Subject: Solar weeding robot for vegetable beds

Hello,

We weed vegetable and beet fields under contract. Hand crews are hard to find, and many of our growers no longer allow herbicide. We need a solar-powered field robot that straddles a bed, finds the weeds by camera and hoes them out between the plants. We would take 100 a year. It is a mid-priced machine: cost matters, but a breakdown in the season costs us more.

Our beds lie at 1,700 mm centres, and the wheels must run in the middle of the furrows. The planted width is up to 1,200 mm and all of it must be hoed, 10 to 30 mm deep, in crops up to 200 mm high. Allow for 60 N of drag on a hoe, and for a 1 kg clod that it has to lift. If the power fails, hoes should come out of the soil by themselves.

The ground is soft, with ruts and ridges of up to 60 mm and slopes of up to 5°. Headlands are 3 m deep, and the robot has to turn round there. Between jobs it should travel at 0.8 m/s.

There is no mains in the field. Please plan for 48 V, an average draw of 300 W and four hours' work without sun. In the yard we have 48 V chargers that give 5 A.

For our trailers it must stay within 2.3 m wide, 1.8 m long and 1.2 m high. We would like about 130 kg, to spare the soil and the people who load it.

It lives outdoors in dust, rain and full sun. A person on either side must be able to stop it at once. We will fit our usual satellite antennas, two per robot: 150 mm across, with the 5/8-11 survey thread.

Regards,
Field Operations

The designer's answer:

**What the field asks of the drives**

The parts add up to about 156 kg with wiring, an estimate until one is weighed. I size the drives for that, not for the 130 kg wished for. The weight is 1,530 N, or 383 N a wheel.

- Hoeing up 5° in soft soil (rolling 0.2): 133 N slope + 306 N rolling + 2 × 60 N drag = 559 N. At a 275 mm wheel radius that is 154 N m in all.
- Turning on the spot (side friction 0.6, rolling 0.1): 230 N × 530 / 850 + 38 N = 181 N a wheel, or 50 N m.
- Strike: 60 N × 0.53 m + 4 N m against the lift spring = 36 N m.
- Swing: 60 N × 0.50 m = 30 N m.

**Layout over the bed**

Two side frames stand over the furrows and two cross beams join them, with their undersides at 650 mm. The inside is clear for 1,355 mm between the heads of the suspension bolts.

| Choice | Taken | Alternative | Why it loses |
|---|---|---|---|
| Drive | four driven wheels, 38 N m each on the slope | two driven, two castors | 77 N m each, on a 50 N m drive |
| Steering | sides at different speeds | steered wheels | four more drives, pivots and cables |
| Ground contact | sprung arms | rigid frame | a rut unloads one wheel and the one diagonally opposite; the other two need 77 N m each |
| Hoe motion | two rotary joints | cross slide and lift | about 600 mm of open rail for each hoe, in dust |
| Solar | flexible laminates, 5.1 kg | framed glass, about 1.75 m² and 19 kg | heavy and high up, and the electrics still need a roof |

**A roof that makes power**

One 250 W and two 50 W laminates cover the canopy. Each bends one way only, so the 1.2 mm skin is rolled and not pressed. From its crest the skin falls to both ends, so rain runs off on level ground. Vacuum-formed wings close the sides. Rolled bows carry it all on four rubber mounts. Two tubular ribs sweep up to 1,057 mm. The antennas stand 960 mm apart at the nose, on turned 5/8-11 studs.

**Keeping four wheels on the ground**

Each 320 mm arm swings ±12°, which moves the wheel 66 mm up and 62 mm down. Ruts and ridges together ask for 60 mm each way; ±7.5° would give only 40 mm. At the damper that is 120 mm × 141 / 309 = 55 mm, so its stroke is 60 mm. The tyre's top can reach 616 mm, and the fairing arches are 630 mm high.

The coil spring is compressed 41 mm at 14 N/mm: 574 N × 141 / 309 = 262 N at the wheel. At full droop about 80 N remains, so the wheel keeps contact. With the damper closed the coil is 112 mm long, against about 98 mm when solid.

The bought gearmotor gives 0.8 N m × 80 × 0.8 = 51 N m, rated here as 50, and 188°/s is 0.9 m/s. It lies inside the arm's eye ring, so only its end reaches toward the bed. Its spline floats in the axle, and two 40 × 62 × 12 bearings carry the wheel. The wheel's middle plane lies over the outer bearing.

**Two hoes, four equal joints**

Each hoe swings about an upright axis 460 mm from the bed's middle and strikes about a level axis 500 mm above the soil. One joint unit serves all four axes: 1.45 N m × 30 × 0.92 = 40 N m rated, 80 N m peak. It has a crossed-roller output bearing, and an encoder that reads the output itself.

With the controller 2° off the buffers and the blade 30 mm deep, a hoe on level ground covers from the bed's middle to 635 mm out. With the shank level, the edge is 295 mm above the soil.

The shank is a 25 × 2 tube. It is weakest where it is pressed flat for the blade: 60 N × 95 mm / 97 mm³ = 59 MPa at rated drag, and about 2.5 times that at peak torque. There is no brake, so the joint can yield to a stone. A tension spring is there to lift the empty hoe when power fails.

**Pieces and how they are made**

A hundred robots a year pay for forming tools, sand patterns and drilling jigs, not for injection moulds or dies.

| Family | Material | Process and what it asks |
|---|---|---|
| Canopy skin | 5052-H32 | laser-cut, folded, rolled; one-way curves |
| Wings, fairings | ASA | vacuum-formed; 4° draft, rounded edges |
| Bows, ribs | 6063-T6; S355 | rolled tube; large, constant radii |
| Frames, beams, arms | 6061-T6 | sawn 60 × 30 × 3 tube, drilled; frames and arms welded |
| Deck, boxes, hoe brackets | 5052-H32 | laser-cut, bent where needed; one thickness each |
| Joint housings, hubs, covers | 6061-T6 | turned; round steps and drilled hole circles |
| Hub housing; axle | A356; 42CrMo4 | sand-cast, then turned; turned from bar, spline broached |
| Pivot, buffer and spring pins | stainless 304 | turned |
| Shank; blade | 6061-T6; 450 HB wear steel | bent soft, then aged; laser-cut and ground |

Wheels, tyres, gearmotors, dampers, bearings, gear sets, frameless motors, packs, solar charge controller, computer, cameras and lights are bought.

**Power, stopping and cables**

Two 48 V, 20 Ah packs sit low in the side frames; at 274 × 174 mm, each fills its tray of 284 × 180 mm. A sealed power box on the deck opens downward, so fuses can be changed with the canopy on. Each side has a stop button 610 mm above the soil. Either one opens the relays that feed all eight drives, and the wheel brakes close. Braking energy goes to a resistor on the rear beam: 56.5² V² / 5.6 Ω = 570 W.

Cables leave the box through glands at 30 mm pitch, and most are tied to the slotted deck. Wheel cables run down the posts and along the arms. Each strike cable hangs in a loop that unwinds as the hoe swings in. A capped socket takes the yard charger.

**Assembly and service**

1. Weld and coat the side frames, arms, hoe brackets and canopy frame.
2. Close the hubs with their gearmotors on the bench; bolt each into its eye ring from outside.
3. Fit the packs to the side frames, pin on the arms and dampers, and join the sides with the beams.
4. Add bearers, deck and electrics.
5. Test the four joint units on the bench, build the hoes and clamp them to the front beam.
6. Fit the fairings and lay the cables; then fit the box lid, covers and wheels.
7. Lower the finished canopy with its mounts onto the beams, bolt it down and plug it in.

**Check against the brief**

The model that follows does not yet have the stronger lift spring, the longer hoe reach, the folding bumpers and the radio hand control called for below; all four hold up its release.

| Target | Verdict |
|---|---|
| 100 a year, mid-priced | processes suit the volume; not costed. Service life, above all of the joints and the shank's flat end, is to be worked out against breakdowns in the season |
| 1,700 mm bed centres | met: track 1,700 mm |
| 1,200 mm planted width | met on level ground: hoed from the middle to 635 mm each side. Missed with all wheels on 60 mm ridges: reach √(0.709² − 0.59²) = 0.39 m, against 0.46 m from swing axis to middle. A shank about 50 mm longer must close the gap. The lift spring is then to be sized again: on those ridges drag alone takes 60 N × 0.59 m = 35 N m of the strike's 40 |
| 10 to 30 mm deep | met by reach; soil to be tested |
| 200 mm crop | met: edge raised to 295 mm, and 295 − 30 × 309 / 141 = 229 mm with the suspension closed |
| 60 N drag | met: 36 and 30 N m against 40; the stronger spring called for below may take the strike to 40, and its heat is then to be tested |
| 1 kg clod | met: 9.81 N × 0.71 m = 7 N m, plus the hoe's own weight |
| Hoes rise without power | missed with a 1 kg clod, which sinks; clean hoe to be tested. A stronger spring must lift 9.81 N × 0.50 m = 5 N m at the surface, plus the hoe's weight and joint friction, within the strike's spare 40 − 32 = 8 N m; that leaves 3 N m for weight and friction, and the friction is to be measured |
| 60 mm ruts | not yet shown: with two diagonally opposite wheels 60 mm low and the other two on 60 mm ridges, each arm moves 60 mm, within its 66 mm up and 62 mm down only at the drawn ride height. At 14 N/mm × (141 / 309)² = 2.9 N/mm, 10 N on a wheel shifts that by 3 mm; springs and travel must be matched to the weighed robot and a 5° cross slope |
| 5° slope | met: 38 N m against 50 |
| 3 m headland | met for room: turns in a 2.5 m circle, or 2 × √(1.07² + 0.90²) = 2.8 m with bumpers 0.25 m deep; torque on firm ground and on soft, sloping ground to be tested |
| 0.8 m/s | met: 0.9 m/s |
| Solar charging | 350 W nameplate; daily yield to be tested |
| 300 W average | to be tested |
| Four hours without sun | met at 300 W, with packs aged to 80% capacity: 1,920 Wh × 0.8 × 0.85 / 300 W = 4.4 h. Two 15 Ah packs would save about 5 kg, but give only 3.3 h at that age |
| 5 A yard charger | met for current: socket and cable for 5 A. The packs are full at 15 × 3.65 V = 54.8 V; what end voltage do the buyer's chargers have? |
| 2.3 × 1.8 × 1.2 m | met without bumpers: 2.06 × 1.63 × 1.06 m; 1.12 m high at full droop. The folded bumpers have yet to be fitted within the limits |
| 130 kg | missed: about 156 kg, before the bumpers. It is not lifted but driven up ramps, from a radio hand control to be delivered with each robot, which is not in the model yet; ramp slope to be tested. Will the buyer accept at least 26 kg more on the soil? |
| Dust, rain, sun | seals and sealed units chosen; to be tested |
| Stop from either side | a button on each side; stopping to be tested |
| Antennas | met: 5/8-11 studs |
| Weeds found by camera | two cameras over the bed and one at the front; finding weeds and hoeing between plants to be tested |

**Trade-offs I accept**

- Turning on the spot scrubs the soil and takes all 50 N m of the rated torque on firm, level ground, with none in hand. In soft soil on a 5° slope it takes about 69 N m a wheel, above the rated 50 and below the peak of 100. This stays open: the gearmotor's maker must confirm that load for the length of a turn, or a stronger one is needed.
- Both hoes can reach the bed's middle, so the controller must give that strip to one at a time.
- About 165 mm beside each tyre is not hoed; it lies in the furrow.
- There is no bumper, and no stop button at nose or tail. That cannot stay: each end needs a pressure-sensitive bumper wired into the stop circuit and deeper than the stopping distance. Even on firm ground, with 0.1 s for relays and brakes, that is 0.9 × 0.1 + 0.9² / (2 × 0.6 × 9.81) = 0.16 m against 85 mm of spare length at each end, so the bumpers must fold up for the trailer. The need is missed until their hinges, mounts and wiring are worked out.

design.py (build123d, millimetres) builds the pieces and their assembly, and ends with product, the parts list, where each made piece names the folder of its shop programs. Its other words: bodies: what moves as one, the first standing still; joins: how the copies of a body hold; joints: a tree, each at 0 in the pose drawn; stops: copies that meet at the end of a range; loops: pins that close a linkage; couples: gears, screws, belts and cables; rolls: how it runs on the floor; springs: their two ends; order: each copy with the way it comes from, and how far; show: about six seconds of the product at work; along: threaded on before the wire is fixed; digs: goes into the ground; yearly: how many are made in a year; spec: the ratings, loads, sizes and flows of such a product; drives: what moves each axis; tools: tool points with their payload; harnesses: wires and cables with their ends, holds and runs, cut to length. Part 1 of 4:

FILE: design.py
"""Solar weeding rover: four driven wheels on sprung arms, a wave-shaped solar canopy and two two-axis hoes."""

import functools
from collections import defaultdict
from math import acos, asin, atan2, cos, degrees, radians, sin, sqrt, tan

from build123d import *

# X is travel, toward the antennas; the left side is +Y.

# ---------------------------------------------------------------- sizes
# Canopy: from the tail, a crest, a hollow and a straight nose
CREST_X, CREST_Z, CREST_R, HOLLOW_R = -200, 945, 1100, 2800
TAIL_ANGLE, TURN_ANGLE, NOSE_ANGLE, NOSE_RUN = 31, 16, 4, 85
S_TAIL, S_TURN = -CREST_R * radians(TAIL_ANGLE), CREST_R * radians(TURN_ANGLE)  # lengths along the wave, from its crest
S_FLAT = S_TURN + HOLLOW_R * radians(TURN_ANGLE - NOSE_ANGLE)
S_NOSE = S_FLAT + NOSE_RUN
SKIN_HALF, SKIN_STEP, SKIN_T = 640, 30, 1.2
FASCIA_R, FASCIA_ANGLE, FASCIA_LEG = 3, 65, 34
EDGE_BREAK = 0.3  # on the cut edges of skin, deck and sills that a hand meets
FASCIA_HALF, FASCIA_LAND = 620, 6  # the folds end short of the corners
LAMINATE_T, LAMINATE_HALF, LAMINATE_EDGE, BOND = 2, 605, 12, 0.15
JUNCTION_D, JUNCTION_HOLE, JUNCTION_DEPTH = 22, 25, 20  # lead boxes under the laminates
CENTRE_JUNCTION, WING_JUNCTION = (-60, -330), (-100, 720)  # along the wave and across
BOW, BOW_WALL, BOW_INSET = 20, 1.5, 8
BOW_DEPTH = SKIN_STEP + SKIN_T + BOW / 2
EDGE_BOW_Y, INNER_BOW_Y = SKIN_HALF - BOW / 2, 210
RIB_D, RIB_WALL, RIB_LIFT = 18, 2, 160
RIB_KNEE, RIB_RISE, RIB_SWEEP, RIB_TIP = (28, 100), 40, (38, 420), 40  # bends as angle and radius
RIB_SCREWS, SKIN_SCREWS, WING_BOLTS = (200, 280, 400, 480, 560, 700, 800, 920), (-560, -340, -120, 100), (-500, -230, 30, 340, 660, 860)
ANTENNA_D, ANTENNA_H, ANTENNA_S, ANTENNA_Y, ANTENNA_SOCKET, STUD_H = 150, 42, S_NOSE - 20, 480, 42, 10
ANTENNA_BAR_W, STRIP_T, STRIP_ABOVE, STRIP_BELOW, STRIP_END = 40, 3, 22, 14, 40
AERIAL_D, AERIAL_S = 38, S_FLAT - 45
# Wings: the top falls away from the wave by so much at each y
WING_RIM, WING_WALL, WING_DRAFT, WING_TILT, WING_EDGE_R, WING_CORNER_R = 712, 3, 4, 2.6, 9, 30
WING_DROP = [(600, -8), (940, 47), (962, 56), (980, 72), (1000, 101), (1020, 140), (1045, 196)]  # straight to the second point, so that the laminate bends one way only
WING_SLOPE = atan2(WING_DROP[1][1] - WING_DROP[0][1], WING_DROP[1][0] - WING_DROP[0][0])
WING_BOW_Y, WING_BOW_ENDS, WING_BOW_DEPTH, WING_PROP, WING_NOTCH = 915, (S_TAIL + 30, S_FLAT + 15), WING_WALL + BOND + BOW / 2, (18, 2), 40
WING_NOSE, WING_TAIL, WING_FRONT_TIP, WING_BULGE, WING_REAR_TIP = 778, -775, (705, 978), (-60, 1028), (-765, 968)
WING_LAMINATE = [(-752, 662), (753, 662), (695, 940), (-745, 940)]  # corners in plan
# Side fairings
FAIRING_Y, FAIRING_DEPTH, FAIRING_WALL, FAIRING_DRAFT = 780, 150, 3.1, 4
FAIRING_HALF, FAIRING_Z, FAIRING_CORNER_R, FAIRING_EDGE_R = 480, (105, 720), 42, 24
ARCH_R, ARCH_Z, TUCK_Z, TUCK_ANGLE = 340, 290, 340, 11
STOP_AT, ISOLATOR_AT, RESET_AT, PANEL_HOLE = (-15, 610), (55, 608), (15, 487), 22.5
CHARGE_AT = RESET_AT  # in the left fairing
# Wheels
WHEELBASE, TRACK, TYRE_D, TYRE_W, RIM_D, SPOKES, TREAD_BARS = 1060, 1700, 550, 100, 390, 10, 22
WHEEL_PCD, WHEEL_PILOT, WHEEL_DISC = 100, 60, 12  # 4 x M10 hub face
# Chassis of 60 x 30 tube
TUBE_W, TUBE_H, TUBE_WALL = 60, 30, 3
FRAME_Y, RAIL_HALF, RAIL_Z, POST_X, SILL_Z = 720, 385, 635, 160, 185
POST_L, POST_Z, SILL_HALF = RAIL_Z - SILL_Z - TUBE_H, (RAIL_Z + SILL_Z) / 2, POST_X + TUBE_H / 2
PLATE_T, PLATE_R = 6, 9
BEAM_X, BEAM_Z, BEAM_HALF, BEAM_BOLTS = RAIL_HALF + PLATE_T + TUBE_H / 2, 680, 764, (590, FRAME_Y)
BEAM_TOP = BEAM_Z + TUBE_W / 2
BEAM_SLEEVE, RAIL_SLEEVE, BOW_SLEEVE = (16, 2.5, TUBE_H - TUBE_WALL), (10, 1.5, TUBE_H - TUBE_WALL), (10, 1.5, BOW + WING_WALL)  # crush sleeves: diameter, wall, length
PILLARS = [(way * x, z) for x, z in ((POST_X, 430), (POST_X, 525), (110, RAIL_Z), (350, RAIL_Z + 6)) for way in (1, -1)]
PILLAR_D, PILLAR_L = 14, FAIRING_Y + FAIRING_DEPTH - FAIRING_WALL - FRAME_Y - TUBE_W / 2
COVER_T, COVER_TOP, COVER_SCREWS = 2, 560, (225, 445, 535)
TRAY_T, TRAY_W, TRAY_H, TRAY_Y = 3, 180, 90, 792
BATTERY, BATTERY_THREAD, BATTERY_BOLTS, BATTERY_SOCKET = (274, 174, 215), 10, (246, 56), (-70, 0)
CANOPY_RAIL, CANOPY_RAIL_WALL, CANOPY_RAIL_HALF, ISOLATOR_H, ISOLATOR_Y = 25, 2, 920, 20, 745
CANOPY_RAIL_TOP = BEAM_TOP + ISOLATOR_H + CANOPY_RAIL
# Suspension
ARM_L, ARM_DROOP, ARM_TRAVEL, ARM_TAIL, ARM_SHORT = 320, 15, 12, 28, 55
PIVOT_X, PIVOT_Z = WHEELBASE / 2 - ARM_L * cos(radians(ARM_DROOP)), TYRE_D / 2 + ARM_L * sin(radians(ARM_DROOP))
ARM_DRAIN_D, ARM_DRAIN_X = 8, ARM_L - ARM_SHORT - 15  # at the tube's low end, in both narrow walls, as two of the arms lie the other way up
BOSS_D, BOSS_L, BUSH_D, PIVOT_D, CHEEK_H = 32, 54, 20, 16, 100
BUSH_PRESS, BUSH_PLAY = 0.08, 0.04  # the bore closes by the first as the bush is pressed in, and keeps the second
EYE_D, EYE_REACH, EYE_RING_D, EYE_BORE, EYE_FLANGE_D, EYE_FLANGE_T, EYE_PCD = 144, 150, 124, 114, 148, 12, 134
MOTOR_FACE, EYE_FACE, HUB_FACE = 67, 3, 12  # the gearmotor's face from the arm's middle; from that face, both sides of the hub's flange
MOTOR_D, MOTOR_L, MOTOR_PILOT, MOTOR_PCD, MOTOR_THREAD, MOTOR_SOCKET = 110, 105, 80, 100, 16, (-52, 0, -95)
EYE_END = -MOTOR_FACE - TUBE_H / 2  # the gearmotor lies in the eye ring, inboard of the wheel; only its driver cap stands out
LUG_T, LUG_H, DAMPER_FOOT, DAMPER_L, DAMPER_STROKE, DAMPER_ROD = 5, 45, (130, 55), 200, 60, 140  # the length is at mid-stroke
DAMPER_EYE = TUBE_H - 0.5  # over the eyes' bushes; the welded lugs stand a tube's height apart, within 0.4, and the bolt springs them onto the bush
COIL_D, COIL_WIRE, COIL_SEAT, COIL_L, COIL_FREE = 46, 6, 28, 142, 183
HUB_BEARING, BEARING_Z, SEAL_Z, FLANGE_Z = (40, 62, 12), (19, 57), 74, 94
# ISO 14 spline 6 x 21 x 25, as minor, major and width. It bears on its flanks only, and floats 0.1 each way and 6 mrad
SPLINES, SHAFT_SPLINE, AXLE_SPLINE, SPLINE_Z = 6, (20.9, 24.7, 4.85), (21.4, 25, 5.05), (4, 34)
# Deck and electrics
BEARER_X, BEARER_W, BEARER_WALL, BEARER_HALF = 200, 20, 2, 750
DECK_T, DECK_HALF, TONGUE_HALF, EDGE_TRIM = 2, 540, 130, (320, 8, 1.2)
DECK_TOP, DECK_NOSE = BEAM_TOP + DECK_T, 20  # the deck overhangs the front bearer, for the trims under the hoes' cables
DECK_SCREWS, TONGUE_SCREWS, TIE_SLOT, TIE_SLOT_PITCH = (-520, -170, 170, 520), (-100, 100), (8, 3), 11
BOX_L, BOX_W, BOX_H, BOX_T, BOX_RIM_T, BOX_LIP, BOX_BOLTS = 320, 250, 70, 2, 3, 22, (320, 324)  # it opens downward, through the deck
GASKET_T, GASKET_STOP, BONDED_SEAL, GLAND_Z, STANDOFF_H = 3, (4.3, 8, 2), (5.7, 9, 1), 23, 10  # the stops squeeze the foam by a third
VENT_D, VENT_AT = 16, (0, 95)  # an M16 x 1.5 membrane vent in the box's roof, sheltered by the canopy
LID_SCREWS = [(x, y * (BOX_W / 2 + 13)) for x in (-115, 0, 115) for y in (1, -1)] + [(x * (BOX_L / 2 + 13), y) for x in (1, -1) for y in (70, -70)]
BOARD_T, POWER_BOARD_T, POWER_BOARD, POWER_BOARD_SCREWS = 1.6, 2, (300, 130), [(x, y) for x in (-120, -60, 0, 60, 120) for y in (45, -45)]
LANE_PITCH, PACK_FUSE_Y, LANE_TIES, STRIKE_TIE, STRIKE_TIE_ANGLE, FRONT_TRIM_Y = 30, 39, (270, 392, 514), (178, 335), 15, 350
LANES = {1: ["tracker", "light", "rear wheel", "battery", "charger", "stop", "front wheel", "swing", "strike", "computer"],
         -1: ["brake", "light", "rear wheel", "battery", "stop", "reset", "isolator", "front wheel", "swing", "strike"]}
CAN_PAIR = ("yellow 0.5 mm2", "green 0.5 mm2")
CABLES = {  # kind, diameter, amps, colours of the cores
    "wheel": ("5x1.0 robot cable, CAN pair twisted", 7.7, 4.5, ("red", "black", "yellow", "green", "grey")),
    "swing": ("4x1.0 robot cable, CAN pair twisted", 7, 5.5, ("red", "black", "yellow", "green")),
    "strike": ("4x1.0 robot cable, CAN pair twisted", 7, 8, ("red", "black", "yellow", "green")),
    "computer": ("4x0.5 cable, CAN pair twisted", 5.7, 1, ("red", "black", "yellow", "green")),
    "stop": ("4x0.5 cable", 5.7, 0.3, ("brown", "white", "blue", "black")),
    "reset": ("2x0.5 cable", 5.7, 0.1, ("brown", "white")),
    "light": ("2x0.5 cable", 5.7, 0.7, ("brown", "blue")),
    "battery": ("2x4 + 2x0.5 cable, CAN pair twisted", 9.8, 18, ("red", "black", *CAN_PAIR)),
    "isolator": ("6x4 cable", 13.7, 18, ("orange", "violet", "grey", "red", "white", "brown")),
    "tracker": ("2x1.5 + 2x0.5 cable, CAN pair twisted", 7.7, 8, ("red", "black", *CAN_PAIR)),
    "charger": ("2x1.5 cable", 7, 5, ("red", "black")),
    "brake": ("4x1.5 silicone cable", 8, 6, ("red", "black", "brown", "white")),  # 10 A while the chopper is on; 6 A rms are the resistor's 200 W
    "laminate": ("2x1.5 cable", 7, 8, ("red", "black")),
}
TIE_MOUNT, POST_TIES, ARM_TIES, RAIL_TIES = (19, 19, 5), (545, 450), (95, 170), ("battery", "charger", "stop", "reset", "isolator")
RESISTOR, RESISTOR_LUG, RESISTOR_SCREWS = (165, 60, 30), (16, 2), (182, 40)  # on the rear beam, its heat sink
CANOPY_TIES = {"satellite": (250, 800, 345), "radio": (300, 730, 385)}  # y on the rail, then s and y under the skin
UNIT_X, COMPUTER, TRACKER, UNIT_FEET, UNIT_FOOT, MOUNT_H, SOCKET_Z = 300, (160, 200, 54), (150, 200, 50), (120, 226), 4, 15, 30
COMPUTER_SOCKETS = {"power": -62, "down": -35, "radio": 12, "satellite": 34, "row": 60}
TRACKER_SOCKET, COAX_D = 40, 2.8
CAMERA, CAMERA_SCREWS, CAMERA_Y, CAMERA_TILT, CAMERA_PLATE_T = (34, 110, 30), 50, 170, 20, 3
LIGHT, LIGHT_Y, LIGHT_SCREWS = (30, 300, 22), 300, 270
# Hoe arms
SWING_X, SWING_Y, STRIKE_Z, STRIKE_DROP, STRIKE_OFFSET, STRIKE_POSE = 315, 460, 500, 80, 66, 23
SWING_OUT, SWING_IN, STRIKE_UP, STRIKE_DOWN = 7, 87, 2, 70  # to the buffers, from trailing straight and level; the controller stays 2 degrees off them
BUFFER, STRIKE_BUFFER_LEVER = (16, 32, 20), 46  # bore, diameter, length
JOINT_D, JOINT_PCD, JOINT_PILOT, OUTPUT_Z, OUTPUT_PCD, CARRIER_PCD, CARRIER_DOWEL_PCD, COVER_PCD = 104, 92, 74, 14, 50, 28, 38, 96
JOINT_RATIO, JOINT_RATED, JOINT_PEAK = 30, 40, 80  # 1.45 and 2.9 N m at the motor, 92% through the gears
GEAR_FLOOR, SUN_Z, MOTOR_WALL, STACK_Z, SHIELD_FACE, HOUSING_END, COVER_Z, SHIELD_Z, JOINT_END = -61, (-60, -52), -70, (-92, -76), -101, -104, -108, -111, -158
SPACER_H, DRIVER_D, DRIVER_PCD, LEAD_R, LEAD_HOLE, SOCKET_R, SOCKET_H, COVER_WALL = 6, 76, 66, 33, 11, 22, 14, 5
WINDING_END, MAGNET_Z = STACK_Z[0] - 5, SHIELD_Z - 3.5
SWING_FACE = STRIKE_Z + STRIKE_DROP + OUTPUT_Z
BRACKET_W, CLAMP_BOLTS, CLAMP_NUT_HOLE, CARRIER_TAIL = 136, (70, 96), 10.5, 60
CARRIER_BACK, CARRIER_TOP = BEAM_X - TUBE_H / 2 - SWING_X, BEAM_Z - SWING_FACE + CLAMP_BOLTS[0] / 2 + 14
WEB_T, WEB_GAP, WEB_TOE, WEB_SNIPE, CARRIER_WEB, BRACKET_WEB = 4, 116, 10, 12, (120, 128), (92, 135)  # side webs: their legs, level and upright
SWING_BUFFER_R, SWING_NOTCH_R = 64, 45
SWING_BUFFER = (SWING_BUFFER_R * sin(radians(SWING_IN - SWING_OUT) / 2), SWING_BUFFER_R * cos(radians(SWING_IN - SWING_OUT) / 2))  # ahead and inboard of the axis
CLAMP_W, CLAMP_H, CLAMP_GAP, CAP_H, CAP_TAIL, CAP_SCREWS = 64, 24, 1, 18, 58, (46, 50)
CLAMP_SEAT, CAP_SEAT, CAP_SINK, DOWEL_FIT, DOWEL_PRESS = 6, 5, 6, 4.02, 3.98  # metal under the screw heads; counterbore; reamed fits
DOWEL, DOWEL_SEAT, DIAMOND_SHANK, DIAMOND_PRESS = (4, 14), 8, 5, 4.98
DIAMOND_TIP, DIAMOND_LAND, DIAMOND_FLANK = 3.99, 1, 30  # the diamond pin's g6 tip takes up 0.06 each way between its hole and the dowel's
SPRING_LEVER, SPRING_ANCHOR, SPRING_PLANE, SPRING_GROOVE = 48, 150, 17, 9
SPRING_D, SPRING_WIRE, SPRING_COILS, SPRING_FREE = 28, 3, 26, 128  # the length is over the hooks
SHANK_D, SHANK_WALL, SHANK_TAIL, SHANK_RUN, SHANK_BEND, SHANK_LEG, SHANK_FLAT = 25, 2, 32, 500, (60, 100), 135, 50
BLADE_W, BLADE_L, BLADE_T, BLADE_BEVEL, BLADE_LAND, BLADE_HOLES = 60, 45, 3, 25, 0.3, (12, 37)

# Half sections of turned pieces: (diameter, z) or (diameter, z, chamfer)
HUB_SEAT, ROTOR_SEAT, OUTPUT_SEAT = 61.98, 23.99, 79.99  # press fits of the 6908, 6901 and RB5013 bearings
AXLE_JOURNAL, ROTOR_JOURNAL, OUTPUT_JOURNAL, SUN_JOURNAL = 40.01, 12.005, 50.01, 8.025
NIP = 0.2  # gap under the cap's flange and at the hub's end, so that their screws clamp the RB5013's rings
FLOATING_SEAT, WAVE_ROOM = 24.02, 1  # the rear rotor bearing slides against a wave washer
CAP_RING_D, SHIELD_RING_D, RING_DEPTH = 84, 89, 1.15  # recesses of the O-rings 80 x 1.5 and 85 x 1.5
GEAR_PCD, GEAR_SINK, GEAR_THREAD = 67, 4.5, 10  # the ring gear's eight M4, sunk in the housing's wall from the motor's side
ROD_D, ROD_PRESS, ROD_SEAT, ROD_BUSH_D, ROD_BUSH_PRESS = 3, 2.98, 9, 10, 0.06  # the encoder rod is pressed into the hub, and its magnet's cup runs in a bush
MAGNET_D, MAGNET_H, CUP_D, CUP_L, CUP_POCKET, CUP_BORE = 6, 2.5, 8, 7, 6.1, 3.03  # the encoder chip's standard disc; pocket and bore leave room for epoxy
SHIELD_FLOOR, ROD_END, ROD_TIP = SHIELD_FACE - 6 - WAVE_ROOM, NIP - 26 + ROD_SEAT, MAGNET_Z + MAGNET_H
PIVOT_BOSS = [(BUSH_D, 0, 0.5), (BOSS_D - 0.2, 0, 0.5), (BOSS_D - 0.2, BOSS_L, 0.5), (BUSH_D, BOSS_L, 0.5)]
PIVOT_PIN = [(10.2, 0), (PIVOT_D - 0.06, 0, 0.5), (PIVOT_D - 0.06, TUBE_W, 0.5), (10.2, TUBE_W)]
BEARING_END = BEARING_Z[1] + HUB_BEARING[2]
HUB_HOUSING = [(68, 4, 0.5), (MOTOR_PILOT, 4), (MOTOR_PILOT, RING_DEPTH, 0.3), (CAP_RING_D, RING_DEPTH), (CAP_RING_D, 0), (EYE_BORE - 0.3, 0, 0.5), (EYE_BORE - 0.3, EYE_FACE),
               (EYE_FLANGE_D, EYE_FACE, 0.5), (EYE_FLANGE_D, HUB_FACE, 1), (76, HUB_FACE, 5), (76, SEAL_Z + 8, 1), (HUB_SEAT, SEAL_Z + 8, 1),
               (HUB_SEAT, BEARING_Z[0]), (57, BEARING_Z[0]), (57, BEARING_Z[0] - 4), (68, BEARING_Z[0] - 4)]  # seats of the gearmotor and of two 6908 bearings
EYE_RING = [(EYE_BORE, EYE_END, 0.5), (EYE_RING_D, EYE_END, 0.5), (EYE_RING_D, EYE_FACE - EYE_FLANGE_T, 1), (EYE_FLANGE_D, EYE_FACE - EYE_FLANGE_T, 1),
            (EYE_FLANGE_D, EYE_FACE, 0.5), (EYE_BORE, EYE_FACE, 0.5)]
CIRCLIP_GROOVE = (HUB_SEAT, 65, BEARING_END, 2.15)  # DIN 472 62 x 2: from and to diameter, z, width
NUT_COLLAR, NUT_H = 5, 9
NUT_Z = BEARING_Z[0] - NUT_COLLAR - NUT_H
AXLE = [(AXLE_SPLINE[0], SPLINE_Z[0], 1), (AXLE_JOURNAL, SPLINE_Z[0], 1), (AXLE_JOURNAL, BEARING_END), (45, BEARING_END, 0.3), (45, FLANGE_Z - 10, 1), (120, FLANGE_Z - 10, 0.5), (120, FLANGE_Z, 0.5),
        (WHEEL_PILOT - 0.1, FLANGE_Z), (WHEEL_PILOT - 0.1, FLANGE_Z + 6, 1), (32, FLANGE_Z + 6, 1), (32, SPLINE_Z[1]), (AXLE_SPLINE[0], SPLINE_Z[1])]
AXLE_RELIEF, AXLE_THREAD = (AXLE_JOURNAL, 37.7, BEARING_Z[0] - 4, 3), (40, 1.5, SPLINE_Z[0], BEARING_Z[0] - 4)
BEARING_SPACER, NUT_SPACER = ([(40.2, 0, 0.3), (46, 0, 0.3), (46, length, 0.3), (40.2, length, 0.3)] for length in (BEARING_Z[1] - BEARING_Z[0] - HUB_BEARING[2], NUT_COLLAR))
JOINT_HOUSING = [(SHIELD_RING_D, HOUSING_END), (JOINT_D, HOUSING_END, 0.5), (JOINT_D, -88), (94, -83), (94, -31), (JOINT_D, -26), (JOINT_D, -10 - NIP, 0.5), (CAP_RING_D, -10 - NIP),
                 (CAP_RING_D, -10 - RING_DEPTH), (OUTPUT_SEAT, -10 - RING_DEPTH, 0.3), (OUTPUT_SEAT, -26), (74, -26, 0.5), (74, GEAR_FLOOR), (20, GEAR_FLOOR), (20, MOTOR_WALL + 6),
                 (ROTOR_SEAT, MOTOR_WALL + 6), (ROTOR_SEAT, MOTOR_WALL, 0.3), (80, MOTOR_WALL), (80, STACK_Z[1]), (85, STACK_Z[1]), (85, HOUSING_END + RING_DEPTH, 0.3), (SHIELD_RING_D, HOUSING_END + RING_DEPTH)]
JOINT_CAP = [(72, -13, 0.5), (79.9, -13, 0.5), (79.9, -10), (JOINT_D, -10, 0.5), (JOINT_D, 0, 0.5), (JOINT_PILOT - 0.3, 0), (JOINT_PILOT - 0.3, 4, 0.5), (61, 4), (61, -2), (72, -2)]
OUTPUT_HUB = [(0, NIP - 26), (OUTPUT_JOURNAL, NIP - 26, 0.5), (OUTPUT_JOURNAL, -13), (60, -13, 0.3), (60, OUTPUT_Z, 1), (0, OUTPUT_Z)]
ROTOR_SHAFT = [(4, SHIELD_FACE - 6), (ROTOR_JOURNAL, SHIELD_FACE - 6, 0.5), (ROTOR_JOURNAL, SHIELD_FACE), (15, SHIELD_FACE), (15, STACK_Z[0]), (29.96, STACK_Z[0], 0.5), (29.96, STACK_Z[1]),
               (34, STACK_Z[1]), (34, MOTOR_WALL - 3), (15, MOTOR_WALL - 3), (15, MOTOR_WALL), (ROTOR_JOURNAL, MOTOR_WALL), (ROTOR_JOURNAL, SUN_Z[0], 0.5),
               (SUN_JOURNAL, SUN_Z[0]), (SUN_JOURNAL, SUN_Z[1], 0.5), (4, SUN_Z[1])]
MOTOR_SHIELD = [(ROD_BUSH_D, SHIELD_Z), (79.9, SHIELD_Z, 0.5), (79.9, COVER_Z), (JOINT_D, COVER_Z, 0.5), (JOINT_D, HOUSING_END, 0.5), (84.97, HOUSING_END), (84.97, SHIELD_FACE, 0.3),
                (FLOATING_SEAT, SHIELD_FACE, 0.3), (FLOATING_SEAT, SHIELD_FLOOR), (ROD_BUSH_D, SHIELD_FLOOR)]
ENCODER_ROD = [(0, ROD_TIP), (ROD_D, ROD_TIP, 0.5), (ROD_D, ROD_END, 0.5), (0, ROD_END)]
MAGNET_CUP = [(CUP_BORE, 0), (CUP_D, 0, 0.5), (CUP_D, CUP_L, 0.2), (CUP_POCKET, CUP_L), (CUP_POCKET, CUP_L - MAGNET_H), (CUP_BORE, CUP_L - MAGNET_H)]
JOINT_COVER = [(0, JOINT_END), (86, JOINT_END, 2), (86, COVER_Z - COVER_WALL), (JOINT_D, COVER_Z - COVER_WALL, 0.5), (JOINT_D, COVER_Z), (CAP_RING_D, COVER_Z),
               (CAP_RING_D, COVER_Z - RING_DEPTH), (80, COVER_Z - RING_DEPTH, 0.3), (80, JOINT_END + COVER_WALL), (0, JOINT_END + COVER_WALL)]
BUFFER_PIN = [(0, 0), (BUFFER[0], 0, 0.5), (BUFFER[0], BUFFER[2]), (24, BUFFER[2], 0.5), (24, BUFFER[2] + 3, 0.5), (0, BUFFER[2] + 3)]
SPRING_POST_L = OUTPUT_Z - PLATE_T + CLAMP_H + CLAMP_GAP + CAP_H + SPRING_PLANE
ANTENNA_STUD = [(0, 0), (28, 0, 0.5), (28, STUD_H, 0.5), (15.875, STUD_H), (15.875, STUD_H + 16, 1.5), (0, STUD_H + 16)]  # 5/8-11 UNC survey thread
STUD_RELIEF, STUD_THREAD = (15.875, 12.8, STUD_H, 4), (15.875, 25.4 / 11, STUD_H + 4, STUD_H + 16)


def spring_pin_section(reach):
    """A spring pin, tapped at its foot; the hook's groove lies at reach."""
    return [(0, 0), (12, 0, 0.5), (12, reach + 5, 0.5), (0, reach + 5)], (12, SPRING_GROOVE, reach - 1.5, 3)


# ---------------------------------------------------------------- places and hole tables
UP, DOWN = (0, 0, 1), (0, 0, -1)
PITCH = {3: 0.5, 4: 0.7, 5: 0.8, 6: 1, 8: 1.25, 10: 1.5}
TAP_DRILL = {3: 2.5, 4: 3.3, 5: 4.2, 6: 5, 8: 6.8, 10: 8.5}
PILOT = 3.3  # for 4.2 tapping screws


def frame(origin, x, z):
    return Plane(origin, x_dir=x, z_dir=z).location


def spot(at, x=0, y=0, z=0):
    return tuple((at * Pos(x, y, z)).position)


def heading(at, x=0, y=0, z=1):
    return [round(v, 6) for v in ((at * Pos(x, y, z)).position - at.position).normalized()]


def wave(s, depth=0.0, y=0.0):
    """The place s along the canopy from its crest and depth under the wings' top: x forward, z outward."""
    at = Pos(CREST_X, y, CREST_Z - CREST_R) * Rot(0, degrees(min(s, S_TURN) / CREST_R), 0) * Pos(0, 0, CREST_R)
    if s > S_TURN:
        at = at * Pos(0, 0, HOLLOW_R) * Rot(0, -degrees((min(s, S_FLAT) - S_TURN) / HOLLOW_R), 0) * Pos(0, 0, -HOLLOW_R)
    return at * Pos(max(s - S_FLAT, 0), 0, -depth)


def wave_over(x, depth):
    s = x - CREST_X
    for _ in range(8):
        s += x - wave(s, depth).position.X
    return wave(s, depth)


def ring(pcd, count, start=0):
    return [(pcd / 2 * cos(radians(start + k * 360 / count)), pcd / 2 * sin(radians(start + k * 360 / count))) for k in range(count)]


def corners(length, width):
    return [(x * length / 2, y * width / 2) for x in (1, -1) for y in (1, -1)]


def lane_x(side, name):
    return (LANES[side].index(name) - (len(LANES[side]) - 1) / 2) * LANE_PITCH


def cable_of(name):
    return CABLES[name.split()[-1]]


def gland_size(cable):
    return 16 if cable < 10 else 20


def lane_ties(name):
    return {"tracker": (), "computer": (), "strike": LANE_TIES[:1], "brake": LANE_TIES[:1], "swing": LANE_TIES[:2]}.get(name, LANE_TIES)


def plain(points, along, d, depth, **more):
    return [dict(at=list(p), along=list(along), d=d, depth=depth, **more) for p in points]


def tapped(points, along, size, depth):
    return plain(points, along, TAP_DRILL[size], depth + 4 * PITCH[size], tap=size, tap_depth=depth)


def level(points, z):
    return [(x, y, z) for x, y in points]


def through_wave(places, depth, d, length, way=DOWN):
    return [h for s in places for h in plain([spot(wave(s, depth))], heading(wave(s), *way), d, length)]


OUTPUT_SCREWS, OUTPUT_DOWELS = ring(OUTPUT_PCD, 6, 30), ring(OUTPUT_PCD, 2)
DRIVER_SCREWS, GEAR_SCREWS, LEAD_WAYS = ring(DRIVER_PCD, 4, 45), ring(GEAR_PCD, 8), ring(2 * LEAD_R, 2, 90)
SHIELD_SCREWS, SHIELD_DOWEL, CARRIER_DOWELS = ring(COVER_PCD, 4, 45), ring(COVER_PCD, 1), ring(CARRIER_DOWEL_PCD, 2)
MOTOR_SCREWS, EYE_SCREWS = ring(MOTOR_PCD, 4, 45), ring(EYE_PCD, 6)  # the driver reaches the first through the axle's wheel-bolt holes
CANOPY_MOUNTS = corners(2 * BEAM_X, 2 * ISOLATOR_Y)
HOLES = {
    "top_rail": plain([(x, 0, TUBE_H / 2) for x in (BEARER_X, -BEARER_X)], DOWN, RAIL_SLEEVE[0] + 0.2, 8)
    + plain([(x, 0, -TUBE_H / 2) for x in (BEARER_X, -BEARER_X)], UP, 6.6, 6),
    "post": plain([(z - POST_Z, -TUBE_W / 2, 0) for z in COVER_SCREWS], (0, 1, 0), PILOT, 6),
    "cross_beam": plain([(way * y, 0, TUBE_H / 2) for y in BEAM_BOLTS for way in (1, -1)], DOWN, BEAM_SLEEVE[0] + 0.25, 10)
    + plain([(way * y, 0, -TUBE_H / 2) for y in BEAM_BOLTS for way in (1, -1)], UP, 11, 8)
    + plain([(y, TUBE_W / 2, 0) for y in (ISOLATOR_Y, -ISOLATOR_Y)], (0, -1, 0), 9, 8)
    + plain([(y, -TUBE_W / 2, 0) for y in (ISOLATOR_Y, -ISOLATOR_Y)], (0, 1, 0), 20, 10)
    + plain([(y, TUBE_W / 2, 0) for y in TONGUE_SCREWS], (0, -1, 0), PILOT, 6)
    + plain(level([(way * CAMERA_SCREWS / 2, 0) for way in (1, -1)] + corners(*RESISTOR_SCREWS), TUBE_H / 2), DOWN, PILOT, 6),
    "deck_bearer": plain([(y, TUBE_W / 2, 0) for y in (FRAME_Y, -FRAME_Y)], (0, -1, 0), 13, 8)
    + plain([(y, -TUBE_W / 2, 0) for y in (FRAME_Y, -FRAME_Y)], (0, 1, 0), 6.6, 6)
    + plain([(y, TUBE_W / 2, 0) for y in DECK_SCREWS], (0, -1, 0), PILOT, 5)
    + plain([(side * y + way * pitch / 2, -TUBE_W / 2, 0) for y, pitch in ((CAMERA_Y, CAMERA_SCREWS), (LIGHT_Y, LIGHT_SCREWS)) for side in (1, -1) for way in (1, -1)], (0, 1, 0), PILOT, 5),
    "arm_tube": plain([(0, 0, TUBE_H / 2)], DOWN, BOSS_D, TUBE_H + 12),
    "arm_drains": [h for way in (1, -1) for h in plain([(ARM_DRAIN_X, way * TUBE_W / 2, 0)], (0, -way, 0), ARM_DRAIN_D, 6)],
    "pillar": tapped([(0, 0, PILLAR_L)], DOWN, 6, 15),
    "hub_housing": plain(level(MOTOR_SCREWS + EYE_SCREWS, HUB_FACE), DOWN, 6.6, HUB_FACE + 2),
    "eye_ring": tapped(level(EYE_SCREWS, EYE_FACE), DOWN, 6, EYE_FLANGE_T + 2),
    "axle": tapped(level(ring(WHEEL_PCD, 4, 45), FLANGE_Z), DOWN, 10, 14),
    "joint_housing": tapped(level(ring(JOINT_PCD, 6, 30), -10 - NIP), DOWN, 4, 10) + tapped(level(SHIELD_SCREWS, HOUSING_END), UP, 4, 10)
    + plain(level(SHIELD_DOWEL, HOUSING_END), UP, 2.8, 7, ream=2.98),
    "joint_cap": plain(level(ring(JOINT_PCD, 6, 30), 0), DOWN, 4.5, 13, countersink=9.4) + tapped(level(ring(JOINT_PCD, 6), 0), DOWN, 5, 12),
    "output_hub": tapped(level(OUTPUT_SCREWS, OUTPUT_Z), DOWN, 5, 12) + plain(level(OUTPUT_DOWELS, OUTPUT_Z), DOWN, 3.8, 9, ream=DOWEL_PRESS)
    + plain(level(CARRIER_DOWELS[:1], NIP - 26), UP, 3.8, 9, ream=DOWEL_PRESS) + plain(level(CARRIER_DOWELS[1:], NIP - 26), UP, 4.8, 9, ream=DIAMOND_PRESS),
    "rod_seat": plain([(0, 0, NIP - 26)], UP, 2.8, ROD_SEAT + 1, ream=ROD_PRESS),
    "motor_shield": tapped(level(DRIVER_SCREWS, SHIELD_Z), UP, 3, 11) + plain(level(LEAD_WAYS, SHIELD_Z), UP, LEAD_HOLE, 15)
    + plain(level(SHIELD_SCREWS, HOUSING_END), DOWN, 4.5, 6) + plain(level(SHIELD_DOWEL, HOUSING_END), DOWN, 3.3, 6),
    "joint_cover": plain([(-SOCKET_R, 0, JOINT_END)], UP, 14.5, 14, tap=16, tap_depth=9, pitch=1.5) + plain(level(SHIELD_SCREWS, COVER_Z), DOWN, 4.5, 7),
    "buffer_pin": tapped([(0, 0, 0)], UP, 8, 13),
    "spring_post": tapped([(0, 0, 0)], UP, 6, 13),
    "hoe_shank": plain([(0, SHANK_D / 2, 0)], (0, -1, 0), 4.1, SHANK_D + 2),
    "spring_pin": tapped([(0, 0, 0)], UP, 5, 10),
    "antenna_stud": tapped([(0, 0, 0)], UP, 6, 12),
    "canopy_rail": plain([(y, 0, CANOPY_RAIL / 2) for y in (ISOLATOR_Y, -ISOLATOR_Y)], DOWN, 14, 7)
    + plain([(y, 0, -CANOPY_RAIL / 2) for y in (ISOLATOR_Y, -ISOLATOR_Y)], UP, 8.5, 6)
    + plain([(way * y, 0, CANOPY_RAIL / 2) for y in (INNER_BOW_Y, EDGE_BOW_Y) for way in (1, -1)], DOWN, 4, 5),
    "edge_bow": through_wave(RIB_SCREWS, SKIN_STEP + SKIN_T, 4.5, 5) + through_wave(RIB_SCREWS, BOW_DEPTH + BOW / 2, 9, 5, UP)
    + through_wave(SKIN_SCREWS, SKIN_STEP + SKIN_T, PILOT, 5) + plain([spot(wave(s, BOW_DEPTH, -BOW / 2)) for s in WING_BOLTS], (0, 1, 0), BOW_SLEEVE[0] + 0.3, BOW + 3),
    "wing_prop": plain([(-WING_PROP[0] / 2, 0, 12)], (1, 0, 0), 3, 4),  # vent
    "rib": through_wave(RIB_SCREWS, SKIN_STEP, PILOT, 5, UP),
    "side_fairing": plain(level(PILLARS, FAIRING_DEPTH), DOWN, 9, 8) + plain(level([STOP_AT, ISOLATOR_AT, RESET_AT], FAIRING_DEPTH), DOWN, PANEL_HOLE, 12),
}


def wing_seat(side):
    """Tilts a wing about its inner rim, so that its inner wall stands upright against the bow."""
    rim = Pos(0, side * SKIN_HALF, WING_RIM)
    return rim * Rot(side * WING_TILT, 0, 0) * rim.inverse()


def wing_holes(side):
    """Bolt holes with room for the shell to grow in the sun, two notches over the canopy rails, and the laminate's lead."""
    own = wing_seat(side).inverse()
    notches = [spot(own, x, side * SKIN_HALF, z) for x in (BEAM_X, -BEAM_X) for z in (CANOPY_RAIL_TOP - CANOPY_RAIL / 2, WING_RIM + 8)]
    return (plain([spot(own * wave(s, BOW_DEPTH, side * SKIN_HALF)) for s in WING_BOLTS], heading(own, 0, side, 0), BOW_SLEEVE[0] + 4, 8)
            + plain(notches, heading(own, 0, side, 0), WING_NOTCH, 8) + plain([spot(wave(WING_JUNCTION[0], 0, side * WING_JUNCTION[1]))], DOWN, JUNCTION_HOLE, 22))


def wing_bow_place(side):
    """The bow under a wing's shoulder leans so that its top lies along the wing's slope."""
    drop = WING_DROP[0][1] + (WING_BOW_Y - WING_DROP[0][0]) * tan(WING_SLOPE)
    return wing_seat(side) * Pos(0, side * WING_BOW_Y, CREST_Z - drop) * Rot(-side * degrees(WING_SLOPE), 0, 0) * Pos(0, 0, -CREST_Z)


def wing_prop_cut(x, side=1):
    """Place, height and mitre of the round prop between the canopy rail at x and a wing's bow."""
    top = Plane(wing_bow_place(side) * wave_over(x, WING_BOW_DEPTH + BOW / 2))
    place = Pos(x, top.origin.Y, CANOPY_RAIL_TOP) * Rot(0, 0, degrees(atan2(top.z_dir.Y, top.z_dir.X)))
    return place, top.origin.Z - CANOPY_RAIL_TOP - 0.05, degrees(acos(top.z_dir.Z))


# ---------------------------------------------------------------- features
def drill(holes):
    """Cuts a table of holes in the open part: each with its point, threads at their major diameter."""
    tools = []
    for h in holes:
        mouth, r = Plane(h["at"], z_dir=h["along"]), h.get("ream", h["d"]) / 2
        tools += [Solid.make_cylinder(r, h["depth"] + 0.5, mouth.offset(-0.5)), Solid.make_cone(h["d"] / 2, 0, 0.3 * h["d"], mouth.offset(h["depth"]))]
        if "tap" in h:
            tools.append(Solid.make_cylinder(h["tap"] / 2, h["tap_depth"], mouth))
        if "countersink" in h:
            tools.append(Solid.make_cone(h["countersink"] / 2, 0, h["countersink"] / 2, mouth))
    for tool in tools:
        add(tool, mode=Mode.SUBTRACT)


def outline(section):
    """A half section as (radius, z) corners, with its chamfers cut."""
    points, out = [Vector(p[0] / 2, p[1]) for p in section], []
    for k, (p, row) in enumerate(zip(points, section)):
        ends = [p + (q - p).normalized() * row[2] for q in (points[k - 1], points[(k + 1) % len(points)])] if len(row) > 2 else [p]
        out += [(round(e.X, 4), round(e.Y, 4)) for e in ends]
    return out


def half_section(section, *grooves):
    with BuildSketch(Plane.XZ) as sketch:
        with BuildLine():
            Polyline(*outline(section), close=True)
        make_face()
        for mouth, floor, z, width in grooves:
            with Locations(((mouth + floor) / 4, z + width / 2)):
                Rectangle(abs(mouth - floor) / 2, width, mode=Mode.SUBTRACT)
    return sketch.sketch


def folded(points, t, r, plane=Plane.XZ):
    """The section of a bent sheet: points follow one face, the metal lies to their left, r is the inner radius."""
    line = [Vector(p) for p in points]
    ways = [(b - a).normalized() for a, b in zip(line, line[1:])]
    lefts = [Vector(-w.Y, w.X) for w in ways]
    other = [p + (a + b) * (t / (1 + a.dot(b))) for p, a, b in zip(line, lefts[:1] + lefts, lefts + lefts[-1:])]
    with BuildSketch(plane) as sketch:
        with BuildLine():
            Polyline(*line, *other[::-1], close=True)
        make_face()
        for k in range(1, len(line) - 1):
            inner, outer = (other[k], line[k]) if ways[k].dot(lefts[k - 1]) > 0 else (line[k], other[k])
            fillet(sketch.vertices().sort_by_distance(inner)[0], r)
            fillet(sketch.vertices().sort_by_distance(outer)[0], r + t)
    return sketch.sketch


def wave_band(s0, s1, top, bottom):
    """The side view of a layer of the canopy."""
    at = lambda s, depth: spot(wave(s, depth))[::2]
    knots = [s0, *(s for s in (S_TURN, S_FLAT) if s0 < s < s1), s1]
    with BuildSketch(Plane.XZ) as sketch:
        with BuildLine():
            for depth in (top, bottom):
                for a, b in zip(knots, knots[1:]):
                    Line(at(a, depth), at(b, depth)) if a >= S_FLAT else ThreePointArc(at(a, depth), at((a + b) / 2, depth), at(b, depth))
            for s in (s0, s1):
                Line(at(s, top), at(s, bottom))
        make_face()
    return sketch.sketch


def tube_path(start, moves):
    """A flat path from start along its x: lengths, and bends (angle, radius) that turn toward z when positive. Gives the path and its end."""
    edges, at = [], start
    for move in moves:
        if isinstance(move, tuple):
            angle, r = move[0], move[1] if move[0] > 0 else -move[1]
            half, end = (at * Pos(0, 0, r) * Rot(0, -angle * f, 0) * Pos(0, 0, -r) for f in (0.5, 1))
            edges.append(Edge.make_three_point_arc(at.position, half.position, end.position))
        else:
            end = at * Pos(move, 0, 0)
            edges.append(Edge.make_line(at.position, end.position))
        at = end
    return Wire(edges), at


ON_FLOOR, HANGING = (Align.CENTER, Align.CENTER, Align.MIN), (Align.CENTER, Align.CENTER, Align.MAX)


def turned(section, *grooves, holes=()):
    with BuildPart() as part:
        revolve(half_section(section, *grooves), Axis.Z)
        drill(holes)
    return part.part


def sleeve(bore, d, length, z=0):
    return turned([(bore, z), (d, z), (d, z + length), (bore, z + length)])


def box_tube(w, h, wall, x0, x1, holes=()):
    with BuildPart() as part:
        with BuildSketch(Plane.YZ.offset(x0)):
            Rectangle(w, h)
            Rectangle(w - 2 * wall, h - 2 * wall, mode=Mode.SUBTRACT)
        extrude(amount=x1 - x0)
        drill(holes)
    return part.part


# ---------------------------------------------------------------- canopy
def skin_blank():
    with BuildPart() as part:
        extrude(wave_band(S_TAIL, S_NOSE, SKIN_STEP, SKIN_STEP + SKIN_T), amount=SKIN_HALF, both=True)
        knee, turn = (FASCIA_R + SKIN_T) * tan(radians(FASCIA_ANGLE / 2)) + FASCIA_LAND, radians(FASCIA_ANGLE)
        for end in (wave(S_NOSE, SKIN_STEP + SKIN_T), wave(S_TAIL, SKIN_STEP + SKIN_T) * Rot(0, 0, 180)):
            edge = [(-0.01, 0), (knee, 0), (knee + FASCIA_LEG * cos(turn), -FASCIA_LEG * sin(turn))]
            extrude(folded(edge, SKIN_T, FASCIA_R, Plane(end * Rot(90, 0, 0))), amount=FASCIA_HALF, both=True)
        cuts = [(s, EDGE_BOW_Y, 4.8) for s in RIB_SCREWS + SKIN_SCREWS]
        cuts += [(ANTENNA_S, ANTENNA_Y, 6.6), (ANTENNA_S - ANTENNA_SOCKET, ANTENNA_Y, 16), (AERIAL_S, ANTENNA_Y, 16.4)]
        for s, y, d in [(s, side * y, d) for s, y, d in cuts for side in (1, -1)] + [(*CENTRE_JUNCTION, JUNCTION_HOLE)]:
            with Locations(wave(s, SKIN_STEP, y)):
                Cylinder(d / 2, 6, mode=Mode.SUBTRACT)
    return part.part


def skin_lips(skin):
    """The cut faces that end the folds, at the tail and at the nose."""
    return skin.faces().filter_by(lambda face: abs(face.area - 2 * FASCIA_HALF * SKIN_T) < 1).sort_by(Axis.X)


def make_canopy_skin():
    """The cut edges of nose and tail are broken; the skin's sides lie against the wings."""
    with BuildPart() as part:
        add(skin_blank())
        ends = part.faces().filter_by(Axis.Y).filter_by_position(Axis.Y, 1 - SKIN_HALF, SKIN_HALF - 1)
        chamfer((skin_lips(part) + ends).edges().filter_by(lambda edge: edge.length > 2 * SKIN_T), EDGE_BREAK)
        with Locations(*[wave(s, SKIN_STEP + depth, side * (SKIN_HALF + FASCIA_HALF) / 2) for s in (S_NOSE, S_TAIL) for depth in (0, SKIN_T) for side in (1, -1)]):  # beside the folds
            Box(sqrt(2) * EDGE_BREAK, SKIN_HALF - FASCIA_HALF, sqrt(2) * EDGE_BREAK, rotation=(0, 45, 0), mode=Mode.SUBTRACT)
    return part.part


def make_centre_laminate():
    with BuildPart() as part:
        extrude(wave_band(S_TAIL + LAMINATE_EDGE, S_NOSE - LAMINATE_EDGE, SKIN_STEP - LAMINATE_T, SKIN_STEP - 0.05), amount=LAMINATE_HALF, both=True)
        with BuildSketch(*[Plane(wave(S_FLAT, SKIN_STEP, y)) for y in (ANTENNA_Y, -ANTENNA_Y)]):
            SlotCenterPoint((40, 0), (AERIAL_S - S_FLAT, 0), AERIAL_D + 10)
        extrude(amount=8, both=True, mode=Mode.SUBTRACT)
        with Locations(wave(CENTRE_JUNCTION[0], SKIN_STEP - 1, CENTRE_JUNCTION[1])):
            Cylinder(JUNCTION_D / 2, JUNCTION_DEPTH, align=HANGING)
    return part.part


def wing_section(s, depth):
    """The wing's vault across the rows at s, depth under its outer face."""
    knots = [Vector(0, y, -drop) for y, drop in WING_DROP]
    shoulder = Edge.make_spline(knots[1:], [(knots[1] - knots[0]).normalized(), (knots[-1] - knots[-2]).normalized()])
    at, curve, points = wave(s), Wire([Edge.make_line(*knots[:2]), shoulder]), []
    for k in range(25):
        p, way = curve @ (k / 24), curve % (k / 24)
        slant = sqrt(1 + tan(radians(at.orientation.Y)) ** 2 + (way.Z / way.Y) ** 2)
        points.append(at.position + p - Vector(0, 0, depth * slant))
    a, b = points[0], points[-1]
    foot = Wire.make_polygon([b, (b.X, b.Y, 500), (a.X, a.Y, 500), a], close=False)
    return Wire([Edge.make_spline(points, parameters=list(range(25))), *foot.edges()])


@functools.cache
def wing_vault(depth):
    return Solid.make_loft([wing_section(S_TAIL - 40 + k * (S_NOSE - S_TAIL + 80) / 18, depth) for k in range(19)])


def wing_plan(z, inset):
    """The wing's plan at height z: the draft of its inner wall is the tilt at which it is fitted."""
    lean, tilt = ((z - WING_RIM) * tan(radians(angle)) for angle in (WING_DRAFT, WING_TILT))
    with BuildSketch(Plane.XY.offset(z)) as sketch:
        with BuildLine():
            Polyline(WING_FRONT_TIP, (WING_NOSE, SKIN_HALF + tilt - lean), (WING_TAIL, SKIN_HALF + tilt - lean), WING_REAR_TIP)
            ThreePointArc(WING_REAR_TIP, WING_BULGE, WING_FRONT_TIP)
        make_face()
        fillet(sketch.vertices(), WING_CORNER_R)
        offset(amount=-inset - lean)
    return sketch.sketch


@functools.cache
def wing_body(inset, foot):
    with BuildPart() as part:
        loft([wing_plan(foot, inset), wing_plan(CREST_Z + 15, inset)])
        add(wing_vault(inset), mode=Mode.INTERSECT)
        fillet(part.faces().sort_by(SortBy.AREA)[-1].edges(), WING_EDGE_R - inset)
    return part.part


@functools.cache
def make_left_wing():
    with BuildPart() as part:
        add(wing_body(0, WING_RIM - 25))
        add(wing_body(WING_WALL, WING_RIM - 30), mode=Mode.SUBTRACT)
        split(bisect_by=Plane.XY.offset(WING_RIM))
        for h in wing_holes(1):
            with Locations(Plane(h["at"], x_dir=(1, 0, 0), z_dir=h["along"])):
                Cylinder(h["d"] / 2, 2 * h["depth"], mode=Mode.SUBTRACT)
    return part.part


def mirrored(piece):
    with BuildPart() as part:
        add(piece)
        mirror(about=Plane.XZ, mode=Mode.REPLACE)
    return part.part


def make_right_wing():
    return mirrored(make_left_wing())


@functools.cache
def make_left_laminate():
    with BuildPart() as part:
        with BuildSketch(Plane.XY.offset(WING_RIM)) as plan:
            Polygon(*WING_LAMINATE, align=None)
            fillet(plan.vertices(), 18)
        extrude(amount=CREST_Z)
        add(wing_vault(-BOND), mode=Mode.SUBTRACT)
        with Locations(wave(WING_JUNCTION[0], 0, WING_JUNCTION[1]).position):
            Cylinder(JUNCTION_D / 2, JUNCTION_DEPTH, align=HANGING)
        add(wing_vault(-BOND - LAMINATE_T), mode=Mode.INTERSECT)
    return part.part


def make_right_laminate():
    return mirrored(make_left_laminate())


def bow(holes=(), ends=(S_TAIL + BOW_INSET, S_NOSE - BOW_INSET), depth=BOW_DEPTH):
    with BuildPart() as part:
        for half, mode in ((BOW / 2, Mode.ADD), (BOW / 2 - BOW_WALL, Mode.SUBTRACT)):
            extrude(wave_band(*ends, depth - half, depth + half), amount=half, both=True, mode=mode)
        drill(holes)
    return part.part


def make_wing_bow():
    return bow((), WING_BOW_ENDS, WING_BOW_DEPTH)


def make_inner_bow():
    return bow()


def make_edge_bow():
    return bow(HOLES["edge_bow"])


def wave_moves(depth, s_end, s_start=S_NOSE - BOW_INSET):
    """The bender's moves along the wave from the nose back to s_end."""
    return [s_start - S_FLAT, (TURN_ANGLE - NOSE_ANGLE, HOLLOW_R + depth), (-degrees((S_TURN - s_end) / CREST_R), CREST_R - depth)]


RIB_START = wave(S_NOSE - BOW_INSET, SKIN_STEP - RIB_D / 2) * Rot(0, 0, 180)
RIB_MOVES = [*wave_moves(SKIN_STEP - RIB_D / 2, RIB_LIFT + 2 * RIB_D), 2 * RIB_D, RIB_KNEE, RIB_RISE, (-RIB_SWEEP[0], RIB_SWEEP[1]), RIB_TIP]

def make_rib():
    with BuildPart() as part:
        with BuildSketch(Plane(RIB_START * Rot(0, 90, 0))):
            Circle(RIB_D / 2)
            Circle(RIB_D / 2 - RIB_WALL, mode=Mode.SUBTRACT)
        sweep(path=tube_path(RIB_START, RIB_MOVES)[0])
        drill(HOLES["rib"])
    return part.part


def make_canopy_rail():
    return box_tube(CANOPY_RAIL, CANOPY_RAIL, CANOPY_RAIL_WALL, -CANOPY_RAIL_HALF, CANOPY_RAIL_HALF, HOLES["canopy_rail"])


def prop_cut(x):
    """Height and mitre of the prop between the canopy rail at x and a bow."""
    top = wave_over(x, BOW_DEPTH + BOW / 2)
    return top.position.Z - CANOPY_RAIL_TOP - 0.05, top.orientation.Y


def prop(x):
    height, mitre = prop_cut(x)
    with BuildPart() as part:
        with BuildSketch():
            Rectangle(BOW, BOW)
            Rectangle(BOW - 2 * BOW_WALL, BOW - 2 * BOW_WALL, mode=Mode.SUBTRACT)
        extrude(amount=height + BOW)
        split(bisect_by=Plane(Pos(0, 0, height) * Rot(0, mitre, 0)), keep=Keep.BOTTOM)
    return part.part


def make_front_prop():
    return prop(BEAM_X)


def make_rear_prop():
    return prop(-BEAM_X)


def wing_prop(x):
    (_, height, mitre), (d, wall) = wing_prop_cut(x), WING_PROP
    with BuildPart() as part:
        with BuildSketch():
            Circle(d / 2)
            Circle(d / 2 - wall, mode=Mode.SUBTRACT)
        extrude(amount=height + d)
        split(bisect_by=Plane(Pos(0, 0, height) * Rot(0, mitre, 0)), keep=Keep.BOTTOM)
        drill(HOLES["wing_prop"])
    return part.part


def make_front_wing_prop():
    return wing_prop(BEAM_X)


def make_rear_wing_prop():
    return wing_prop(-BEAM_X)


def make_wing_strip():
    """Clamps the wing's inner wall along the bow."""
    with BuildPart() as part:
        with BuildSketch():
            add(Plane.XZ.to_local_coords(wave_band(WING_BOLTS[0] - STRIP_END, WING_BOLTS[-1] + STRIP_END, BOW_DEPTH - STRIP_ABOVE, BOW_DEPTH + STRIP_BELOW).face()))
            with Locations(*[spot(wave(s, BOW_DEPTH))[::2] for s in WING_BOLTS]):
                Circle(3.5, mode=Mode.SUBTRACT)
        extrude(amount=STRIP_T, dir=UP)
    return part.part


def make_antenna_bar():
    """Spans two bows under an antenna."""
    with BuildPart() as part:
        with BuildSketch():
            with Locations((S_NOSE - BOW_INSET - ANTENNA_S - ANTENNA_BAR_W / 2, (EDGE_BOW_Y + INNER_BOW_Y) / 2 - ANTENNA_Y)):
                Rectangle(ANTENNA_BAR_W, EDGE_BOW_Y - INNER_BOW_Y - BOW)
            Circle(3.5, mode=Mode.SUBTRACT)
        extrude(amount=PLATE_T)
    return part.part


def make_antenna_stud():
    return turned(ANTENNA_STUD, STUD_RELIEF, holes=HOLES["antenna_stud"])


def make_antenna():
    r = ANTENNA_D / 2
    with BuildPart() as part:
        with BuildSketch(Plane.XZ) as section:
            with BuildLine():
                Polyline((0, ANTENNA_H), (0, 0), (r - 20, 0), (r, 10), (r, 24))
                TangentArc((0, ANTENNA_H), (r, 24), tangent=(1, 0))
            make_face()
            fillet(section.vertices().group_by(Axis.X)[-1], 7)
        revolve(axis=Axis.Z)
        Cylinder(STUD_THREAD[0] / 2, 20, align=ON_FLOOR, mode=Mode.SUBTRACT)
        with Locations((-ANTENNA_SOCKET, 0, 0)):
            Cylinder(3.2, STUD_H + 4, align=HANGING)
    return part.part


def make_aerial():
    with BuildPart() as part:
        Cylinder(AERIAL_D / 2, 26, align=ON_FLOOR)
        fillet(part.edges().sort_by(Axis.Z)[-1], 13)
        Cylinder(8, 12, align=HANGING)
    return part.part


# ---------------------------------------------------------------- sides
@functools.cache
def fairing_body(inset, foot):
    """x along the robot, y its height over the floor, z outward from the rim."""
    with BuildPart() as part:
        with BuildSketch(Plane.XY.offset(foot)) as sketch:
            with Locations((0, sum(FAIRING_Z) / 2)):
                Rectangle(2 * FAIRING_HALF, FAIRING_Z[1] - FAIRING_Z[0])
            with Locations((WHEELBASE / 2, ARCH_Z), (-WHEELBASE / 2, ARCH_Z)):
                Circle(ARCH_R, mode=Mode.SUBTRACT)
            fillet(sketch.vertices(), FAIRING_CORNER_R)
            offset(amount=-inset - foot * tan(radians(FAIRING_DRAFT)))
        extrude(amount=FAIRING_DEPTH - inset - foot, taper=FAIRING_DRAFT)
        split(bisect_by=Plane(Pos(0, TUCK_Z, FAIRING_DEPTH) * Rot(TUCK_ANGLE, 0, 0)).offset(-inset), keep=Keep.BOTTOM)
        face, tuck = (set(f.edges()) for f in part.faces() if f.normal_at().Z > 0.9)
        fillet(list(face ^ tuck), FAIRING_EDGE_R - inset)
    return part.part


def make_side_fairing():
    with BuildPart() as part:
        add(fairing_body(0, -10))
        add(fairing_body(FAIRING_WALL, -20), mode=Mode.SUBTRACT)
        split(bisect_by=Plane.XY)
        drill(HOLES["side_fairing"])
    return part.part


def make_inner_cover():
    bottom = SILL_Z - TUBE_H / 2
    with BuildPart() as part:
        with BuildSketch() as sketch:
            with Locations((0, (bottom + COVER_TOP) / 2)):
                Rectangle(2 * POST_X + TUBE_H, COVER_TOP - bottom)
            with Locations((POST_X, PIVOT_Z), (-POST_X, PIVOT_Z)):
                Rectangle(TUBE_H + 6, CHEEK_H + 14, mode=Mode.SUBTRACT)
            fillet(sketch.vertices(), 6)
            with Locations(*[(x, z) for x in (POST_X, -POST_X) for z in COVER_SCREWS]):
                Circle(2.5, mode=Mode.SUBTRACT)
        extrude(amount=COVER_T)
    return part.part


def make_top_rail():
    return box_tube(TUBE_W, TUBE_H, TUBE_WALL, -RAIL_HALF, RAIL_HALF, HOLES["top_rail"])


def make_post():
    return box_tube(TUBE_W, TUBE_H, TUBE_WALL, -POST_L / 2, POST_L / 2, HOLES["post"])


def make_sill():
    with BuildPart() as part:
        add(box_tube(TUBE_W, TUBE_H, TUBE_WALL, -SILL_HALF, SILL_HALF))
        chamfer(part.edges().filter_by(Axis.X, reverse=True), EDGE_BREAK)
    return part.part


def make_cross_beam():
    return box_tube(TUBE_W, TUBE_H, TUBE_WALL, -BEAM_HALF, BEAM_HALF, HOLES["cross_beam"])


def make_crush_sleeve(d, wall, length):
    return sleeve(d - 2 * wall, d, length)


def make_pillar():
    with BuildPart() as part:
        Cylinder(PILLAR_D / 2, PILLAR_L, align=ON_FLOOR)
        drill(HOLES["pillar"])
    return part.part


def make_corner_plate():
    inner, low = BEAM_BOLTS[0] - 25, RAIL_Z - TUBE_H / 2 - 6
    with BuildPart() as part:
        with BuildSketch() as sketch:
            Polygon((inner, BEAM_TOP), (inner, BEAM_TOP - TUBE_W), (FRAME_Y - 40, low), (BEAM_HALF, low), (BEAM_HALF, BEAM_TOP), align=None)
            fillet(sketch.vertices(), 5)
            with Locations(*[(y, BEAM_Z) for y in BEAM_BOLTS]):
                Circle(5.5, mode=Mode.SUBTRACT)
        extrude(amount=PLATE_T)
    return part.part


def ear(reach, width, radius, hole):
    """A plate that tapers from a straight foot at x = -reach to a round end about its hole."""
    turn = atan2(width / 2, -reach) - atan2(sqrt(reach ** 2 + width ** 2 / 4 - radius ** 2), radius)
    x, y = radius * cos(turn), radius * sin(turn)
    with BuildSketch() as sketch:
        with BuildLine():
            Polyline((x, y), (-reach, width / 2), (-reach, -width / 2), (x, -y))
            ThreePointArc((x, -y), (radius, 0), (x, y))
        make_face()
        Circle(hole / 2, mode=Mode.SUBTRACT)
    return sketch.sketch


def make_pivot_cheek():
    with BuildPart() as part:
        extrude(ear(PIVOT_X - POST_X + 10, CHEEK_H, 22, 10.3), amount=PLATE_T)
    return part.part
